# Shielded RJ45 crimp plug

## Who needs it and why
Installers make up screened Ethernet cables on site. Static charge on the screen has to run through the cable's drain wire to the earthed jack. They need a shielded RJ45 plug that does this without solder.

## Use
- Fitted with an ordinary RJ45 crimp tool in one squeeze; pliers are allowed for the drain wire
- Wire order can be checked before crimping
- 750 matings; released by one finger with under 10 N
- Holds a 50 N pull on the cable, without loading the wire joints
- Withstands 30 N when pulled out by its sides
- 1.5 A per contact, up to 57 V
- Indoors or inside sealed equipment; plastics to UL 94 V-0

## Must fit
- **Jack, IEC 60603-7, screened:**
  - body 11.68 mm wide and 6.60 mm high, for 12 mm behind the stop faces
  - eight contacts at 1.02 mm pitch, their edges 6.02 ±0.13 mm from the top face once crimped
  - latch 6.1 mm wide with a 3.25 mm lever; its shoulders lie 5.9 mm behind the stop faces and drop at least 1.0 mm to release
  - earthed springs touch both sides at full width
- **Neighbouring jacks:** 14 mm pitch
- **Cable, Category 5e F/UTP:**
  - round jacket, 5.8 to 6.5 mm
  - eight wires, 0.9 to 1.0 mm over the insulation, with 0.51 mm copper
  - drain wire, 0.4 to 0.5 mm

## Limits
- Length: 29 mm at most, for the cable bend behind a panel
- Mass: 2.5 g at most, so that a pack of 100 posts cheaply

## Volume, cost and maker
- 5,000,000 a year
- Factory cost aim: 0.50 dollars
- Made by a moulding and stamping shop. Its mouldings need 1.0 mm walls, thinner only in short stretches beside a full wall. It can plate loose pieces only.

**Design reasoning**

Sizes are in mm. x runs forward from the rear face and z up from the underside.

## What the jack and the cable leave free

The jack fixes the front: 11.68 x 6.60, the contact pitch and height, and the latch. The cable fixes the rear. A 6.5 jacket, a 1.5 floor and a 0.2 metal roof add up to 8.2, which is 1.6 more than the jack admits. The underside therefore steps up at x 8.2, 12.4 behind the stop faces and so outside the jack.

Four loads matter:
- the single crimp stroke
- 50 N on the cable, which passes from jacket to body to latch
- 30 N rearward on the sides
- the latch's bending, 750 times over

## Choices weighed

| Question | Chosen | Alternative | Why it loses |
|---|---|---|---|
| Wire layout | Two rows, 0.9 apart | One row | 1.0 wires at 1.02 pitch leave 0.02 for a wall |
| Jacket hold | Wedge in the body, driven by the same stroke | Metal sleeve behind the plug | A sleeve 6.5 long on a 1.0 neck makes 30.1 overall, over the 29 limit, and needs a second crimp |
| Shield | 0.2 strip | 0.4 strip | About 450 mm² of brass gains 0.77 g and displaces 0.1 g of plastic: 2.9 g in all. The cavity's side walls fall from 1.14 to 0.94 |
| Contact gold | Contact edge only | Thick gold all over | The edge is under a tenth of the surface; the cost aim decides, provided that masking costs less than the gold saved |

## Getting eight wires into eight channels

The installer pushes in a flat row of wires trimmed to about 13. Each wire has a funnel, made of one groove in the floor and one in the roof, that leads it up or down into its channel. The middle funnels narrow 1.8 earlier than the outer ones and centre the row.

The channels are 1.1 x 1.15 and narrow by 0.08. Neighbours lie diagonally and, ahead of x 16.7, have at least 0.2 of plastic between them. The body is clear, and its front 6.6 is largely free of the shell, so the wire order shows.

## Piercing copper with a short stroke

Each blade has a low head, whose lower edge is the contact, and a shank ending in two pointed tines. The tines are set to opposite sides: their points are 0.4 to 0.5 apart and their flanks 0.2 apart, so they pinch the 0.51 copper.

As sold, the tips stand 0.45 below the channel's axis and the wire rides over them. The tool drives the blade 0.75, which leaves the tips 0.30 above the axis. A 0.9 wire pressed to the roof lies up to 0.12 high, so the tips still pass its centre by 0.18, or by 0.05 at the 6.15 limit of crimp height.

This stroke needs blades that start 0.17 proud of the underside. From flush, the stroke would be 0.58, and at 6.15 the tips would stop 0.12 short of the copper's centre.

The head's shoulders stop on a ledge at z 2.6, which sets the 6.02. Barbs bite 0.1 into each end of the guide and stop the blade from backing out.

Two rows of wires call for two blade heights, 3.32 and 4.22. Their shanks are staggered 1.3 along x. In line, the 0.56 slits would leave walls of 0.46; staggered, the wall beside a slit is 1.48 below the channels.

At the contact the jack's wire is the spring, so brass will do; the tines' pinch may relax with heat, which the joint's test must cover. At most 1.5 of head (0.126 mm²) and 3.0 of shank (0.42 mm²) give about 1.2 milliohm. With the tines the estimate stays under 2, or 4.5 mW at 1.5 A.

## Holding the jacket with the same stroke

A wedge 8.0 wide lies in a window in the floor. A hinge strip 0.8 long and about 0.25 thick holds it in front, and a tear web holds it behind. The punch breaks the web and turns the wedge 40 degrees. Its edge, 1.85 from the hinge, rises about 1.2 and leaves some 5.3 under the shell, so even a 5.8 jacket is squeezed by 0.5. The heel then drops onto a lip behind the window. The hinge bends once and takes a set.

A round groove in the roof cradles the jacket. At its crown the plastic would run out to nothing, so the groove is open there for a width of 3.6 and the shell alone covers it.

## A latch that bends where it is thin

The latch is moulded with the body. Its leaf is about 0.43 thick over 1.75, and it swings 16 degrees, taken about its root, until its shoulders meet the shell. The shoulders drop 4.75 x sin 16° = 1.3.

The leaf really bends as if about its middle, 3.88 from the shoulders, so it turns by asin(1.3 / 3.88) = 0.342 rad. Its strain is 0.215 x 0.342 / 1.75 = 4.2%. A full 1.0 wall would see 10%. Bending takes about 18 N·mm, or 1.4 N at the lever's tip. Behind the leaf the latch keeps a full wall, so that it fills.

## Shield and drain wire

The shell lies in a 0.2 recess, so its sides are flush at 11.68 for the jack's springs. Two tabs close underneath, and their lugs hook 0.7 deep into a groove. Alone they would not hold the 30 N on the sides, since a tab's corner may start to yield near 10 N. Each side therefore has a lance behind the jack, bent 0.2 into a recess in the housing. The lugs have 0.1 of play behind them, so the lances take the pull first.

A lance is 3.5 wide and 1.4 long, and its recess leaves a wall of 1.0. It springs back by about 0.03, so its tip bears on 0.17. At 15 N a side:
- the plastic sees 15 / (3.5 x 0.17) = 25 MPa, and yields at about 60
- the lance's root sees 15 x 0.2 / 0.0233 + 15 / 0.7 = 150 MPa, and yields at about 370

A barrel on a narrow neck takes the drain wire and is squeezed with pliers. It is 3.1 long, with 0.9 x 0.7 clear inside. It stands 0.9 out from one side, which the 14 jack pitch allows.

## Pieces and processes

| Piece | Count | Material | Process | What that asks |
|---|---|---|---|---|
| Housing | 1 | Clear V-0 polycarbonate | Injection moulding, one rear and two side slides | 0.6° draft on the cavity's side walls and the comb slots; a cavity that only narrows forward; thick floors cored out |
| Short blade | 4 | C260 brass, 0.3 | Stamped and coined; nickel, gold on the edge | One flat outline; rounded contact corners |
| Long blade | 4 | Same | Same | Same |
| Shell | 1 | C260 brass, 0.2 | Progressive die, nickel | One thickness; inside radii of 0.2 or more |

At an assumed 15 s cycle and 6,000 hours, one mould impression gives 1.4 million a year, so the tool needs at least four. No component is bought in.

## Order of assembly

1. Feed the housing.
2. Press in the blades from below, the long ones turned end for end, and stop 0.17 proud.
3. Slide the shell on from the rear, under the latch, with its tabs 45 degrees open.
4. Close the tabs, so that the lugs enter the groove. Hold the shell fully forward, which gives the lances' tips 0.1 of room, and press them into their recesses.
5. Gauge width, blade height and channels.

## Check against the brief

| Target | Verdict |
|---|---|
| Jack sizes | Met as drawn: 11.68 x 6.60, pitch 1.02, contact height 6.02, shoulders at 5.9 |
| One squeeze, no solder | To be tested on sectioned samples |
| Wire order visible | Met, through the clear front |
| Jacket 5.8 to 6.5 | To be tested: 6.5 fills the mouth with no play, and the rising floor squeezes it by 0.07 farther in |
| Wires 0.9 to 1.0 | They fit the channels, but a 1.0 wire has only about 0.03 of play over the short blades' tips; threading is to be tested |
| Drain wire | It fits, with 0.7 clear at the narrowest; the squeezed joint is to be tested |
| Release under 10 N, drop of 1.0 | Met by calculation: 1.4 N, 1.3 |
| 750 matings | Not met by calculation: a strain of 4.2% is above the 2.4% advised for repeated snaps, and the shoulders may settle. Before release the leaf must become longer and thinner until the strain is 2.4% at most, and samples be mated 750 times; its sizes are to be worked out together with the 1.0 wall rule and the latch's hold at 50 N, which a thinner leaf lowers. The gold's thickness isn't set yet and must last as long |
| 50 N on the cable | To be tested: at mid-shoulder the pull acts 1.0 above the leaf, and 50 x 1.0 / 0.188 = 270 MPa is far over the 60 at yield, unless the jack keeps the latch from lifting. Before release that support and the clamp's grip must be worked out, and samples pulled to see that the wire joints stay unloaded |
| 30 N on the sides | Met by calculation, through the two lances: 25 MPa on the plastic and 150 MPa in the brass. The lugs alone might start to yield near 10 N. Before release samples must hold 30 N |
| 1.5 A, 57 V | A blade gives off 4.5 mW, eight 36 mW; their warming and the pierced joint are to be tested. 57 V met: neighbouring conductors are about 0.6 apart, and air doesn't spark over below about 330 V |
| V-0 | To be tested: the grade is V-0, but the hinge strip is only about 0.25 thick |
| Indoors or in sealed equipment | Met by material: plated brass and polycarbonate need no further protection there |
| Length 29; jack pitch 14 | Met: 26.2 long, 12.58 wide over the barrel |
| Mass 2.5 g | Met: 2.2 g |
| 0.50 dollars | Not costed; quotes are needed before release. Edge-only gold, the moulded-in latch and clamp, and brass serve it; masking loose blades works against it |

The model doesn't yet have the longer, thinner latch leaf that the table calls for before release: the leaf is still about 0.43 thick over 1.75.

Other points:
- The barrel's neck, 0.5 x 0.2, bends at about 0.6 N sideways: 0.6 x 2.05 / 0.0033 = 370 MPa. This stays open: the neck must be widened or backed by the housing.
- The housing's wall at the lances is 1.0, but the comb's ribs are 0.42 and the wall behind the clamp's window is 0.35 at its foot. The maker must say whether these pass as short stretches.
- The blade has 0.02 of play in its guide and can turn by about a degree.

design.py (build123d, millimetres) builds the pieces and their assembly, and ends with product, the parts list, where each made piece names the folder of its shop programs. Its other words: bodies: what moves as one, the first standing still; joins: how the copies of a body hold; joints: a tree, each at 0 in the pose drawn; holds_by: the pair that keeps a setting, or hand, or load; stops: copies that meet at the end of a range; order: each copy with the way it comes from, and how far; show: about six seconds of the product at work; stands: false if it is held, hung or bolted down; set: formed after fitting; part_of: the larger machine; limbs: a latch, tab or flap that bends as part of its piece; yearly: how many are made in a year; spec: the ratings, loads, sizes and flows of such a product; tools: tool points with their payload.

FILE: design.py
"""Shielded 8P8C (RJ45) crimp plug with a drain-wire barrel. The rear face is x = 0; the nose points to +x."""
from math import radians, tan

from build123d import *


# Mating face, IEC 60603-7
WIDTH = 11.68
BODY_H = 6.6
WAYS = 8
PITCH = 1.02
CRIMP_H = 6.02
LATCH_W = 6.1
LEVER_W = 3.25
LATCH_REACH = 5.9  # from the stop faces to the latch shoulders
WAY_Y = [(i - (WAYS - 1) / 2) * PITCH for i in range(WAYS)]
LOW_Y, HIGH_Y = WAY_Y[0::2], WAY_Y[1::2]

# Housing
HEIGHT = 8.2
BELLY_Z = HEIGHT - BODY_H
STEP_X = 8.2
STOP_X = 20.6
FRONT_X = 21.6
NOSE_X, NOSE_Z, NOSE_TOP, NOSE_R = 22.6, 6.85, 9.4, 0.7
CHIN_X, CHIN_Z = 21.9, 5.5
EDGE_R, INSIDE_R = 0.5, 0.2
DRAFT = 0.6
SEAT_PLAY = 0.1  # round the edges of the shell
SEAT_LEAD = 0.3  # leads the shell's tongues on
POCKETS = [(10.4, 11.8, 2.5), (12.8, 14.6, 3.4)]  # from x, to x, up to z
POCKET_W = 8.8
RELIEF_X, RELIEF_Z = 21.35, 3.8  # the upright relief in each flank of the front wall
RELIEF_LOW_W, RELIEF_TOP_W = 0.55, 0.4  # it steps at the chin

# Latch: points are (x, z)
SHOULDER_X = STOP_X - LATCH_REACH
ROOT_X, ROOT_Z, ROOT_R = 19.45, 8.95, 0.4
# The leaf keeps a full wall as far as its keel, so that it fills, and bends evenly from its waist to a round root in the nose
KEEL, WAIST = (17.3, 8.55), (17.7, 9.0)
SHOULDER_LOW, SHOULDER_TOP = (SHOULDER_X, 9.5), (SHOULDER_X, 10.95)
CREST, HOLLOW, BEND = (15.15, 10.8), (15.7, 10.3), (18.0, NOSE_TOP)
KNEE, TIP_LOW, TIP_TOP, PAD = (13.35, 10.0), (5.4, 13.45), (5.4, 14.6), (9.1, 13.0)
TIP_R, BLEND_R, BEND_R, LEVER_R = 0.25, 1.0, 2.0, 0.15
LATCH_SWING = 16

# Cable cavity: it takes a round jacket of 6.5, or one of 6.8 squashed a little, as far as JACKET_X
CAVITY_END, CORING_Z = 16.7, 7.45
CAVITY_W, CAVITY_R, LEAD_IN = 9.0, 1.1, 0.15
FLOOR_Z, ROOF_Z = 1.5, 6.95
JACKET_D, JACKET_X = 6.5, 7.5  # a round groove in the roof cradles the jacket
CROWN_W = 3.6  # where that groove would leave too thin a wall, the shell alone covers it
RAMP_L, DECK_Z, RAMP_TOP = 1.1, 2.6, 7.65  # ramps lead the wires over the step in the floor and out of the groove
CORING_W = 0.4  # too narrow for a wire

# Wire channels, for 24 AWG wire of 0.9 to 1.0 over its insulation
CHANNEL_W, CHANNEL_H, CHANNEL_TAPER = 1.1, 1.15, 0.08
CHANNEL_END = 20.4
LOW_Z, HIGH_Z = 5.2, 6.1  # the two rows of wires
MIDDLE_Z = (LOW_Z + HIGH_Z) / 2
ROWS = ((LOW_Y, LOW_Z, 1), (HIGH_Y, HIGH_Z, -1))  # with the way along x in which the shanks of its blades are set off
FUNNEL = [(13.8, 1.3, 2.3), (7.7, 2.2, 7.0)]  # x, width and height of each wire's funnel
FUNNEL_LEAD = 0.6  # per mm from the outer wire: the middle funnels close first, and centre the row of wires
WEB_GAP = 0.5  # keeps the ribs of floor and roof apart where they would meet in a feather edge

# Comb
COMB_X, SLOT_W = 16.4, 0.6
MOUTH_X, MOUTH_Z, MOUTH_LEAN = 20.3, 3.8, 0.6
FLARE_L, FLARE_W = 0.5, 0.8
LEDGE_Z = 2.6
RIB_Z, RIB_R = 1.8, 1.6  # the thin ribs end 0.2 higher than the side walls and are round at the toe, so that they fill
SLIT_L, SLIT_W = 1.0, 0.56  # passes the tines
GUIDE_L, GUIDE_W = 1.5, 0.32  # its narrow ends hold the blade's faces

# Jacket clamp
WINDOW_X, WINDOW_END, WINDOW_W = 3.45, 6.05, 8.8
WEDGE_X, WEDGE_W = 3.8, 8.0
LIP_X = 3.7  # the window's rear wall leans in to a lip, which the tear web joins to the wedge
LIP_Z = FLOOR_Z + WINDOW_END * tan(radians(DRAFT))
HINGE_L, WEB_T = 0.8, 0.25  # the hinge strip and the tear web are equally thick
FOOT_SLOPE, FOOT_L = 30, 1.3  # turned in, the foot lies nearly flat on the lip, and friction locks it
CLAMP_SWING = 40

# Blades: x along the contact edge, y toward the tines
BLADE_T, BLADE_L, BLADE_R = 0.3, 3.1, 0.38
BLADE_X = 18.5
STROKE = 0.75  # takes the tines from clear of the wire to past the axis of its copper
BLADE_Z = HEIGHT - CRIMP_H - STROKE  # the contact edge as sold, just proud of the underside rather than flush
HEAD_H = LEDGE_Z - BLADE_Z - STROKE
SHANK_L, SHANK_X = 1.4, 0.65  # neighbours' shanks are staggered: less crosstalk, and full walls between the slits
BARBS, BARB_Y, BARB_H, BITE = 2, 1.8, 0.25, 0.1  # they bite the ends of the guide
TINE_PITCH, TINE_H, TINE_TIP, CROTCH = 0.6, 0.8, 0.1, 0.25
TINES = [(SHANK_X + side * TINE_PITCH / 2, side) for side in (-1, 1)]  # x, and the side to which each is set
TINE_SPREAD, TINE_GAP = 0.5, 0.2  # over and between the set tines; the copper is 0.51
SET_L, FLANK_L, POINT_L, LAND = 0.25, 0.45, 0.15, 0.05
TIP_GAP = 0.45  # from the tips to the channel's axis, as sold: the wire rides over them
SHORT_H = LOW_Z - TIP_GAP - BLADE_Z
LONG_H = HIGH_Z - TIP_GAP - BLADE_Z

# Shell
T = 0.2
SEAT_W = WIDTH - 2 * T
TOP_R, TAB_R, LUG_R = 0.3, 0.25, 0.2  # inside radii
SHELL_L = 15.0
SEAT_L = SHELL_L + SEAT_PLAY
SKIRT_X, SIDE_Z = 8.1, 1.9
SKIRT_Z = T + TAB_R  # the edge ends where the tab's bend starts, so that it needs no relief
TONGUE_X, TONGUE_Z0, TONGUE_Z1 = 18.15, 3.2, 6.65
CORNER_R = 0.25
TAB_L, SEAM = 3.0, 0.15
TAB_OPEN = 45  # degrees, until the shell is on the housing
LUG_W, LUG_H, NOTCH = 4.2, 0.9, 0.3
LUG_X = TAB_L - T - LUG_R  # where its bend starts
LANCE_X, LANCE_L, LANCE_W, LANCE_GAP = 6.0, 1.4, 3.5, 0.2  # from its tip: behind the jack, and where its recess leaves a full wall
BARREL_D, BARREL_L, BARREL_Z = 1.3, 3.1, HEIGHT / 2
NECK_L, NECK_W = 0.5, 0.5
SPINE_W, CURL = 0.2, 188  # a flat between two curls, which meet in a seam
CURL_R = (BARREL_D - SPINE_W) / 2 - T
# Front edge of a side wall, from below: (x, z, corner radius)
SIDE = [(SKIRT_X, SKIRT_Z, 0), (SKIRT_X, SIDE_Z, 0), (SHELL_L, SIDE_Z, 0), (SHELL_L, TONGUE_Z0, CORNER_R),
        (TONGUE_X, TONGUE_Z0, CORNER_R), (TONGUE_X, TONGUE_Z1, CORNER_R), (SHELL_L, TONGUE_Z1, CORNER_R)]
FORWARD = (Align.MIN, Align.CENTER, Align.MIN)


def corners(sketch, *points):
    return [sketch.vertices().sort_by_distance(point)[0] for point in points]


def wire_way(y, z):
    """A wire's channel, and the funnel that leads to it: a groove in the floor and one in the roof."""
    lead = FUNNEL_LEAD * (WAY_Y[-1] - abs(y))
    (neck_x, *neck), (mouth_x, *mouth) = FUNNEL
    sections = [(mouth_x, MIDDLE_Z, *mouth), (neck_x - lead, MIDDLE_Z, *neck),
                (CAVITY_END - lead, z, CHANNEL_W, CHANNEL_H), (CHANNEL_END, z, CHANNEL_W - CHANNEL_TAPER, CHANNEL_H - CHANNEL_TAPER)]
    with BuildPart() as way:
        for x, middle, width, height in sections:
            with BuildSketch(Plane.YZ.offset(x)), Locations((y, middle)):
                SlotOverall(height, width, rotation=90)
        loft(ruled=True)
    return way.part


def cable_room():
    """The cable cavity and the wire channels."""
    ways = [wire_way(y, z) for row, z, stagger in ROWS for y in row]
    with BuildPart() as room:
        Box(FUNNEL[-1][0], WIDTH, HEIGHT, align=FORWARD)
        add(ways)
        with Locations((0, 0, MIDDLE_Z - WEB_GAP / 2)):
            Box(CAVITY_END, 2 * WAY_Y[-1], WEB_GAP, align=FORWARD)
        # The floor rises over the step in the underside
        with BuildSketch(Plane.XZ):
            ramp = JACKET_X - RAMP_L / 2
            Polygon((ramp, 0), (CHANNEL_END, 0), (CHANNEL_END, DECK_Z), (ramp + RAMP_L, DECK_Z), (ramp, FLOOR_Z), align=None)
        extrude(amount=WIDTH, both=True, mode=Mode.SUBTRACT)
        with BuildSketch(Plane.YZ) as section:
            with Locations((0, (FLOOR_Z + ROOF_Z) / 2)):
                Rectangle(CAVITY_W, ROOF_Z - FLOOR_Z)
            fillet(section.vertices().group_by(Axis.Y)[-1], CAVITY_R)
            fillet(section.vertices().group_by(Axis.Y)[0], INSIDE_R)
        extrude(amount=CHANNEL_END, taper=DRAFT, mode=Mode.INTERSECT)
        # The jacket's groove, open at its crown, and the ramp at its end
        with BuildSketch(Plane.YZ), Locations((0, FLOOR_Z + JACKET_D / 2)):
            Circle(JACKET_D / 2)
            Rectangle(WIDTH, JACKET_D, align=(Align.CENTER, Align.MAX), mode=Mode.SUBTRACT)
            Rectangle(CROWN_W, JACKET_D / 2, align=(Align.CENTER, Align.MIN))
        extrude(amount=JACKET_X)
        with BuildSketch(Plane.XZ):
            Polygon((JACKET_X, MIDDLE_Z), (JACKET_X + 2 * RAMP_L, MIDDLE_Z), (JACKET_X, RAMP_TOP), align=None)
        extrude(amount=CROWN_W / 2, both=True)
        # Slots core out the roof ahead of it
        with Locations(*[(0, y, HIGH_Z) for y in HIGH_Y if abs(y) < CROWN_W / 2]):
            Box(CAVITY_END, CORING_W, CORING_Z - HIGH_Z, align=FORWARD)
    return room.part


def finger_lever():
    with BuildPart() as lever:
        with BuildSketch(Plane.XZ) as side:
            Polygon(SHOULDER_TOP, PAD, TIP_TOP, TIP_LOW, KNEE, SHOULDER_LOW, align=None)
            fillet(corners(side, TIP_TOP), TIP_R)
            fillet(corners(side, PAD, KNEE), BLEND_R)
        extrude(amount=LEVER_W / 2, both=True)
        root = lever.faces().sort_by(Axis.X)[-1]
        fillet((lever.edges() - root.edges()).filter_by(Plane.XZ), LEVER_R)
    return lever.part


def comb_slots():
    """A slot for each blade, deeper and flared at its mouth for the jack's spring wire."""
    with BuildPart() as slots:
        with BuildSketch(Plane.YZ.offset(COMB_X)):
            with Locations(*[(y, BELLY_Z) for y in WAY_Y]):
                Trapezoid(SLOT_W, MOUTH_Z - BELLY_Z, 90 - DRAFT, align=(Align.CENTER, Align.MIN))
        extrude(amount=FRONT_X - COMB_X)
        with BuildSketch(Plane.XZ):
            Polygon((COMB_X, LEDGE_Z), (MOUTH_X, LEDGE_Z), (MOUTH_X + MOUTH_LEAN, MOUTH_Z), (COMB_X, MOUTH_Z), align=None)
        extrude(amount=WIDTH, both=True, mode=Mode.SUBTRACT)
        with BuildSketch(Plane.XY.offset(BELLY_Z)):
            with Locations(*[(FRONT_X, y) for y in WAY_Y]):
                Polygon((0, FLARE_W / 2), (-FLARE_L, GUIDE_W / 2), (-FLARE_L, -GUIDE_W / 2), (0, -FLARE_W / 2), align=None)
        extrude(amount=MOUTH_Z - BELLY_Z)
        # The edges of the ribs
        with BuildSketch(Plane.XZ) as edge:
            Polygon((COMB_X, BELLY_Z), (CHIN_X, BELLY_Z), (CHIN_X, MOUTH_Z), (FRONT_X, MOUTH_Z), (FRONT_X, RIB_Z), (COMB_X, RIB_Z), align=None)
            fillet(corners(edge, (FRONT_X, RIB_Z)), RIB_R)
        extrude(amount=WAY_Y[-1], both=True)
    return slots.part


def make_housing():
    room, lever, comb = cable_room(), finger_lever(), comb_slots()
    with BuildPart() as housing:
        # Front body, with the stop faces
        with BuildSketch(Plane.XZ) as front:
            toe = (FRONT_X - (NOSE_Z - BELLY_Z) * tan(radians(DRAFT)), BELLY_Z)
            Polygon((SEAT_L, BELLY_Z), toe, (FRONT_X, NOSE_Z), (STOP_X, NOSE_Z), (STOP_X, HEIGHT), (SEAT_L, HEIGHT), align=None)
            fillet(corners(front, toe, (STOP_X, HEIGHT)), EDGE_R)
            fillet(corners(front, (STOP_X, NOSE_Z)), INSIDE_R)
        extrude(amount=WIDTH / 2, both=True)
        fillet(housing.edges().filter_by(Axis.X).group_by(Axis.Z)[-1], TOP_R)
        # Recesses for the shell's tongues
        with Locations(*[(SEAT_L, side * WIDTH / 2, TONGUE_Z0 - SEAT_PLAY) for side in (-1, 1)]):
            Box(TONGUE_X - SHELL_L, 2 * T, TONGUE_Z1 - TONGUE_Z0 + 2 * SEAT_PLAY, align=FORWARD, mode=Mode.SUBTRACT)
        # Stepped relief in each flank of the front wall
        with BuildSketch(Plane.XZ.offset(WIDTH / 2), Plane.XZ.offset(-WIDTH / 2)):
            with Locations((RELIEF_X, RELIEF_Z)):
                Rectangle(RELIEF_LOW_W, CHIN_Z - RELIEF_Z, align=(Align.MAX, Align.MIN))
                Rectangle(RELIEF_TOP_W, NOSE_Z - RELIEF_Z, align=(Align.MAX, Align.MIN))
        extrude(amount=T, both=True, mode=Mode.SUBTRACT)
        # Rear body: the seat of the shell and its tabs, and the step in the underside
        with BuildSketch(Plane.YZ) as seat:
            with Locations((0, HEIGHT / 2)):
                Rectangle(SEAT_W, HEIGHT - 2 * T)
            fillet(seat.vertices().group_by(Axis.Y)[-1], TOP_R)
            fillet(seat.vertices().group_by(Axis.Y)[0], TAB_R)
        extrude(amount=SEAT_L)
        with BuildSketch():
            Polygon((0, SEAT_W / 2 - SEAT_LEAD), (2 * SEAT_LEAD, SEAT_W / 2), (0, SEAT_W / 2), align=None)
            mirror(about=Plane.XZ)
        extrude(amount=HEIGHT, dir=(0, 0, 1), mode=Mode.SUBTRACT)
        with Locations((TAB_L + SEAT_PLAY, 0, 0)):
            Box(STEP_X - TAB_L - SEAT_PLAY, SEAT_W, BELLY_Z, align=FORWARD)
        with BuildSketch(Plane.XZ) as step:
            Polygon((STEP_X, 0), (SEAT_L, 0), (SEAT_L, BELLY_Z), (STEP_X, BELLY_Z), align=None)
            fillet(corners(step, (STEP_X, BELLY_Z)), INSIDE_R)
        extrude(amount=WIDTH / 2, both=True, mode=Mode.SUBTRACT)
        # Guide nose and the sprung base of the latch, which ends in the locking shoulders
        with BuildSketch(Plane.XZ) as base:
            Polygon((ROOT_X, CHIN_Z), (CHIN_X, CHIN_Z), (CHIN_X, NOSE_Z), (NOSE_X, NOSE_Z), (NOSE_X, NOSE_TOP),
                    BEND, HOLLOW, CREST, SHOULDER_TOP, SHOULDER_LOW, KEEL, WAIST, (ROOT_X, ROOT_Z), align=None)
            fillet(corners(base, (NOSE_X, NOSE_TOP)), NOSE_R)
            fillet(corners(base, BEND), BEND_R)
            fillet(corners(base, HOLLOW, CREST), BLEND_R)
            fillet(corners(base, KEEL, WAIST, (ROOT_X, ROOT_Z)), ROOT_R)
            fillet(corners(base, (CHIN_X, NOSE_Z)), INSIDE_R)
        extrude(amount=LATCH_W / 2, both=True)
        fillet(housing.edges().filter_by(Plane.XZ).sort_by(Axis.Z)[-2:], LEVER_R)
        add(lever)
        # Cable cavity, with a lead-in at its mouth
        add(room, mode=Mode.SUBTRACT)
        rim = housing.faces().sort_by(Axis.X)[0].edges().filter_by_position(Axis.Z, BELLY_Z / 2, CORING_Z)
        chamfer(rim.filter_by_position(Axis.Y, -CAVITY_W / 2 - LEAD_IN, CAVITY_W / 2 + LEAD_IN), LEAD_IN)
        # Comb
        add(comb, mode=Mode.SUBTRACT)
        # A slit from each ledge into its channel, with a guide for the blade at each end
        for row, z, stagger in ROWS:
            x = BLADE_X + stagger * SHANK_X
            with BuildSketch(Plane.YZ.offset(x)):
                with Locations(*[(y, LEDGE_Z) for y in row]):
                    Trapezoid(SLIT_W, z - LEDGE_Z, 90 - DRAFT, align=(Align.CENTER, Align.MIN))
            extrude(amount=SLIT_L / 2, both=True, mode=Mode.SUBTRACT)
            with Locations(*[(x - GUIDE_L / 2, y, LEDGE_Z) for y in row]):
                Box(GUIDE_L, GUIDE_W, z - LEDGE_Z, align=FORWARD, mode=Mode.SUBTRACT)
        # Pockets core out the floor ahead of the ramp
        for x0, x1, z in POCKETS:
            with BuildSketch(Plane.XY.offset(BELLY_Z)):
                with Locations(((x0 + x1) / 2, 0)):
                    RectangleRounded(x1 - x0, POCKET_W, EDGE_R)
            extrude(amount=z - BELLY_Z, taper=DRAFT, mode=Mode.SUBTRACT)
            fillet(housing.edges(Select.LAST).group_by(Axis.Z)[-1], INSIDE_R)
        # Jacket clamp: a wedge between a hinge strip in front and a tear web behind. The tool's punch breaks the web and
        # turns the wedge into the jacket; the hinge gives while the heel rides up the rear wall, and the heel drops onto the lip
        with BuildSketch(Plane.XZ) as window:
            web = LIP_Z - WEB_T
            hinge = [(WINDOW_END, web), (WINDOW_END - HINGE_L, web)]
            Polygon((WINDOW_X, 0), (WEDGE_X, 0), (WEDGE_X, web), (LIP_X, web), align=None)
            Polygon((WEDGE_X, 0), (WINDOW_END, 0), *hinge, (WEDGE_X + FOOT_L, FOOT_L * tan(radians(FOOT_SLOPE))), align=None)
            fillet(corners(window, *hinge), INSIDE_R)
        extrude(amount=WINDOW_W / 2, both=True, mode=Mode.SUBTRACT)
        with Locations(*[(WINDOW_X, side * (WINDOW_W + WEDGE_W) / 4, 0) for side in (-1, 1)]):
            Box(WINDOW_END - WINDOW_X, (WINDOW_W - WEDGE_W) / 2, DECK_Z, align=FORWARD, mode=Mode.SUBTRACT)
        # Recesses for the shell's lances, whose tips bear on the rear walls
        with Locations(*[(LANCE_X, side * SEAT_W / 2, HEIGHT / 2 - LANCE_W / 2 - SEAT_PLAY) for side in (-1, 1)]):
            Box(LANCE_L + SEAT_PLAY, 2 * T, LANCE_W + 2 * SEAT_PLAY, align=FORWARD, mode=Mode.SUBTRACT)
        # Groove for the shell's lugs, with play behind them, so that the lances take the pull first
        with BuildSketch(Plane.XZ):
            rear, front, top = TAB_L - T - SEAT_PLAY, TAB_L + SEAT_PLAY, LUG_H + SEAT_PLAY
            Polygon((LUG_X, T), (front, T), (front, top), (rear, top), (rear, T + LUG_R), align=None)
        extrude(amount=WINDOW_W / 2, both=True, mode=Mode.SUBTRACT)
    return housing.part


def blade_outline(height):
    """From one end of the contact edge over the shoulder, the barbs and both tines to its other end."""
    root = height - TINE_H
    barbs = [(x, BARB_Y + i * BARB_H) for i in range(BARBS) for x in (SHANK_L / 2, GUIDE_L / 2 + BITE)]
    flank = [(SHANK_L / 2, HEAD_H), *barbs, (SHANK_L / 2, BARB_Y + BARBS * BARB_H), (SHANK_L / 2, root), (TINE_PITCH - CROTCH / 2, root),
             ((TINE_PITCH + TINE_TIP) / 2, height), ((TINE_PITCH - TINE_TIP) / 2, height), (CROTCH / 2, root)]
    shank = [(SHANK_X + x, y) for x, y in flank] + [(SHANK_X - x, y) for x, y in flank[::-1]]
    return [(BLADE_L / 2, 0), (BLADE_L / 2, HEAD_H), *shank, (-BLADE_L / 2, HEAD_H), (-BLADE_L / 2, 0)]


def tine_faces(height):
    """The inner and the outer face of a tine, as (y, z): it is coined thin and set aside, and its point wedges past the copper."""
    root, inner, outer = height - TINE_H, TINE_GAP / 2, TINE_SPREAD / 2
    return ([(0, -BLADE_T / 2), (root, -BLADE_T / 2), (height - FLANK_L, inner), (height - POINT_L, inner), (height, outer - LAND)],
            [(0, BLADE_T / 2), (root, BLADE_T / 2), (root + SET_L, outer), (height, outer)])


def contact_blade(height):
    inner, outer = tine_faces(height)
    with BuildPart() as blade:
        # The strip, with the tines set to alternate sides
        Box(BLADE_L, height - TINE_H, BLADE_T, align=(Align.CENTER, Align.MIN, Align.CENTER))
        for x, side in TINES:
            with BuildSketch(Plane.YZ.offset(x)):
                Polygon(*[(y, side * z) for y, z in inner + outer[::-1]], align=None)
            extrude(amount=TINE_PITCH / 2, both=True)
        with BuildSketch() as outline:
            Polygon(*blade_outline(height), align=None)
            fillet(outline.vertices().group_by(Axis.Y)[0], BLADE_R)
        extrude(amount=TINE_SPREAD, both=True, mode=Mode.INTERSECT)
    return blade.part


def make_short_blade():
    return contact_blade(SHORT_H)


def make_long_blade():
    return contact_blade(LONG_H)

def shell_tab(tab_open):
    """The tab on the +y side, about the centre of its bend."""
    flat = (SEAT_W - SEAM) / 2 - TAB_R
    seam = Rot(tab_open, 0, 0) * Pos(LUG_X, -flat, -TAB_R - T / 2)
    with BuildPart() as tab:
        with BuildSketch(Plane.YZ):
            with BuildLine():
                bend = JernArc((TAB_R + T / 2, 0), (0, -1), TAB_R + T / 2, tab_open - 90)
                Line(bend @ 1, bend @ 1 + (bend % 1) * flat)
            trace(line_width=T)
        extrude(amount=TAB_L)
        # Its front edge turns up into the housing's groove as a lug, which keeps the tab in place
        with Locations(seam):
            Box(TAB_L, 2 * (LUG_W + NOTCH), 2 * T, align=(Align.MIN, Align.CENTER, Align.CENTER), mode=Mode.SUBTRACT)
        with BuildSketch(Plane(seam * Rot(90, 0, 0))):
            with BuildLine():
                bend = JernArc((0, 0), (1, 0), LUG_R + T / 2, 90)
                Line(bend @ 1, bend @ 1 + (0, LUG_H - T - LUG_R))
            trace(line_width=T)
        extrude(amount=-LUG_W)
    return tab.part

def make_shell(tab_open=0):
    tab = Pos(0, SEAT_W / 2 - TAB_R, T + TAB_R) * shell_tab(tab_open)
    wall_y = (T - WIDTH) / 2
    with BuildPart() as shell:
        # Top and sides, with the tongues
        with BuildSketch(Plane.YZ):
            RectangleRounded(WIDTH, 2 * HEIGHT, TOP_R + T)
            offset(amount=-T, mode=Mode.SUBTRACT)
        extrude(amount=TONGUE_X)
        with BuildSketch(Plane.XZ) as side:
            Polygon((0, SKIRT_Z), *[(x, z) for x, z, r in SIDE], (SHELL_L, HEIGHT), (0, HEIGHT), align=None)
            fillet(corners(side, *[(x, z) for x, z, r in SIDE if r]), CORNER_R)
        extrude(amount=WIDTH, both=True, mode=Mode.INTERSECT)
        add([tab, tab.mirror(Plane.XZ)])
        # A lance in each side, bent into the housing's recess, carries the pull on the shell
        with Locations((LANCE_X - LANCE_GAP, 0, HEIGHT / 2 - LANCE_W / 2 - LANCE_GAP)):
            Box(LANCE_L + LANCE_GAP, 2 * WIDTH, LANCE_W + 2 * LANCE_GAP, align=FORWARD, mode=Mode.SUBTRACT)
        with BuildSketch(Plane.XY.offset(HEIGHT / 2)):
            root = LANCE_X + LANCE_L
            Polygon((LANCE_X, SEAT_W / 2 - T), (root, SEAT_W / 2), (root, WIDTH / 2), (LANCE_X, SEAT_W / 2), align=None)
            mirror(about=Plane.XZ)
        extrude(amount=LANCE_W / 2, both=True)
        # Drain-wire barrel: two curls from a spine that runs on from the neck
        with Locations((-NECK_L / 2, wall_y, BARREL_Z)):
            Box(NECK_L, T, NECK_W)
        with BuildSketch(Plane.YZ.offset(-NECK_L)):
            with BuildLine():
                spine = Line((wall_y, BARREL_Z - SPINE_W / 2), (wall_y, BARREL_Z + SPINE_W / 2))
                JernArc(spine @ 1, (0, 1), CURL_R + T / 2, CURL)
                JernArc(spine @ 0, (0, -1), CURL_R + T / 2, -CURL)
            trace(line_width=T)
        extrude(amount=-BARREL_L)
    return shell.part


if __name__ == "__main__":
    short_blade, long_blade = make_short_blade(), make_long_blade()
    assembly = Compound(children=[
        Location() * make_housing(),  # Housing-1
        Location() * make_shell(),  # Shell-1
        *[Location((BLADE_X, y, BLADE_Z), (90, 0, 0)) * short_blade for y in LOW_Y],  # Short blade
        *[Location((BLADE_X, y, BLADE_Z), (90, 180, 0)) * long_blade for y in HIGH_Y],  # Long blade
    ])

BLADES = [f"{kind} blade-{n}" for n in range(1, WAYS // 2 + 1) for kind in ("Short", "Long")]  # pins 1 to 8
CRIMPS = [f"crimp {pin}" for pin in range(1, WAYS + 1)]
LATCH_AT = [ROOT_X, 0, (ROOT_Z + NOSE_TOP) / 2]
CLAMP_AT = [WINDOW_END - HINGE_L / 2, 0, LIP_Z - WEB_T / 2]
product = {
    "name": "Shielded RJ45 plug",
    "yearly": 5000000,
    "pieces": {
        "Housing": {"folder": "housing", "material": "PC V0", "finish": "clear"},
        "Shell": {"folder": "shell", "material": "brass C260", "finish": "nickel", "set": True},
        "Short blade": {"folder": "short_blade", "material": "brass C260", "finish": "gold"},
        "Long blade": {"folder": "long_blade", "material": "brass C260", "finish": "gold"},
    },
    "bodies": {"plug": ["Housing-1", "Shell-1"], **{f"pin {n}": [copy] for n, copy in enumerate(BLADES, 1)}},
    "joins": [["Shell-1", "Housing-1", "crimp"]],  # the tabs are folded shut, and the lances pressed into their recesses
    # The crimp tool drives each blade home once, and it never slides back; at 0 only its barbs hold it, with no stop
    "joints": [{"name": name, "type": "slide", "on": "plug", "moves": f"pin {n}", "at": [BLADE_X, y, LEDGE_Z], "axis": [0, 0, 1],
                "range": [0, STROKE], "holds_by": [copy, "Housing-1"]}
               for n, (name, copy, y) in enumerate(zip(CRIMPS, BLADES, WAY_Y), 1)],
    # The latch bends along its leaf rather than about one line
    # The clamp does not spring back: its web tears, its hinge is bent once, and its heel stays on the lip
    "limbs": [{"name": "latch", "of": "Housing-1", "at": LATCH_AT, "axis": [0, -1, 0], "range": [0, LATCH_SWING],
               "box": [[0, -LATCH_W, HEIGHT + 0.1], [LATCH_AT[0], LATCH_W, TIP_TOP[1]]]},
              {"name": "clamp", "of": "Housing-1", "at": CLAMP_AT, "axis": [0, 1, 0], "range": [0, CLAMP_SWING],
               "box": [[WEDGE_X - 0.05, -WEDGE_W / 2 - 0.1, -0.1], [CLAMP_AT[0], WEDGE_W / 2 + 0.1, LIP_Z + 0.1]]}],
    "stops": [{"joint": "latch", "at": LATCH_SWING, "between": ["latch", "Shell-1"]},
              *[{"joint": name, "at": STROKE, "between": [copy, "Housing-1"]} for name, copy in zip(CRIMPS, BLADES)]],
    "order": [{"put": ["Housing-1"]},
              {"put": BLADES, "from": [0, 0, -1], "travel": 5},
              {"put": ["Shell-1"], "from": [-1, 0, 0], "travel": 20}],
    "show": [{"move": {**dict.fromkeys(CRIMPS, STROKE), "clamp": CLAMP_SWING}, "seconds": 2},
             {"move": {"latch": LATCH_SWING}, "seconds": 1.5},
             {"move": {"latch": 0}, "seconds": 0.5},
             {"move": {"latch": LATCH_SWING}, "seconds": 1},
             {"move": {"latch": 0}, "seconds": 1}],
    "stands": False,
    "part_of": "Ethernet cable",
    "spec": {"size": [26, None, 14.5], "grams": 2.2, "volts": 57,
             "mates": [["Housing-1", "RJ45 plug"]],
             "swap": {"pull": [-1, 0, 0], "grip": "Shell-1", "release": "latch", "tools": False},
             "amps": dict.fromkeys(BLADES, 1.5),
             "loads": [{"on": "Housing-1", "newtons": 50, "way": [1, 0, 0],
                        "at": [SHOULDER_X, (LATCH_W + LEVER_W) / 4, (SHOULDER_LOW[1] + SHOULDER_TOP[1]) / 2]},
                       {"on": "Housing-1", "newtons": 30, "way": [0, 0, -1], "at": [WINDOW_X, WEDGE_W / 2 - 1, LIP_Z]},  # the clamp on its lip
                       {"on": "Housing-1", "newtons": 30, "way": [0, 0, 1], "at": [WEDGE_X, CROWN_W / 2, CORING_Z]},  # the jacket on the roof
                       {"on": "Shell-1", "newtons": 30, "way": [-1, 0, 0], "at": [STEP_X / 2, WIDTH / 2, HEIGHT / 2]}]},
}
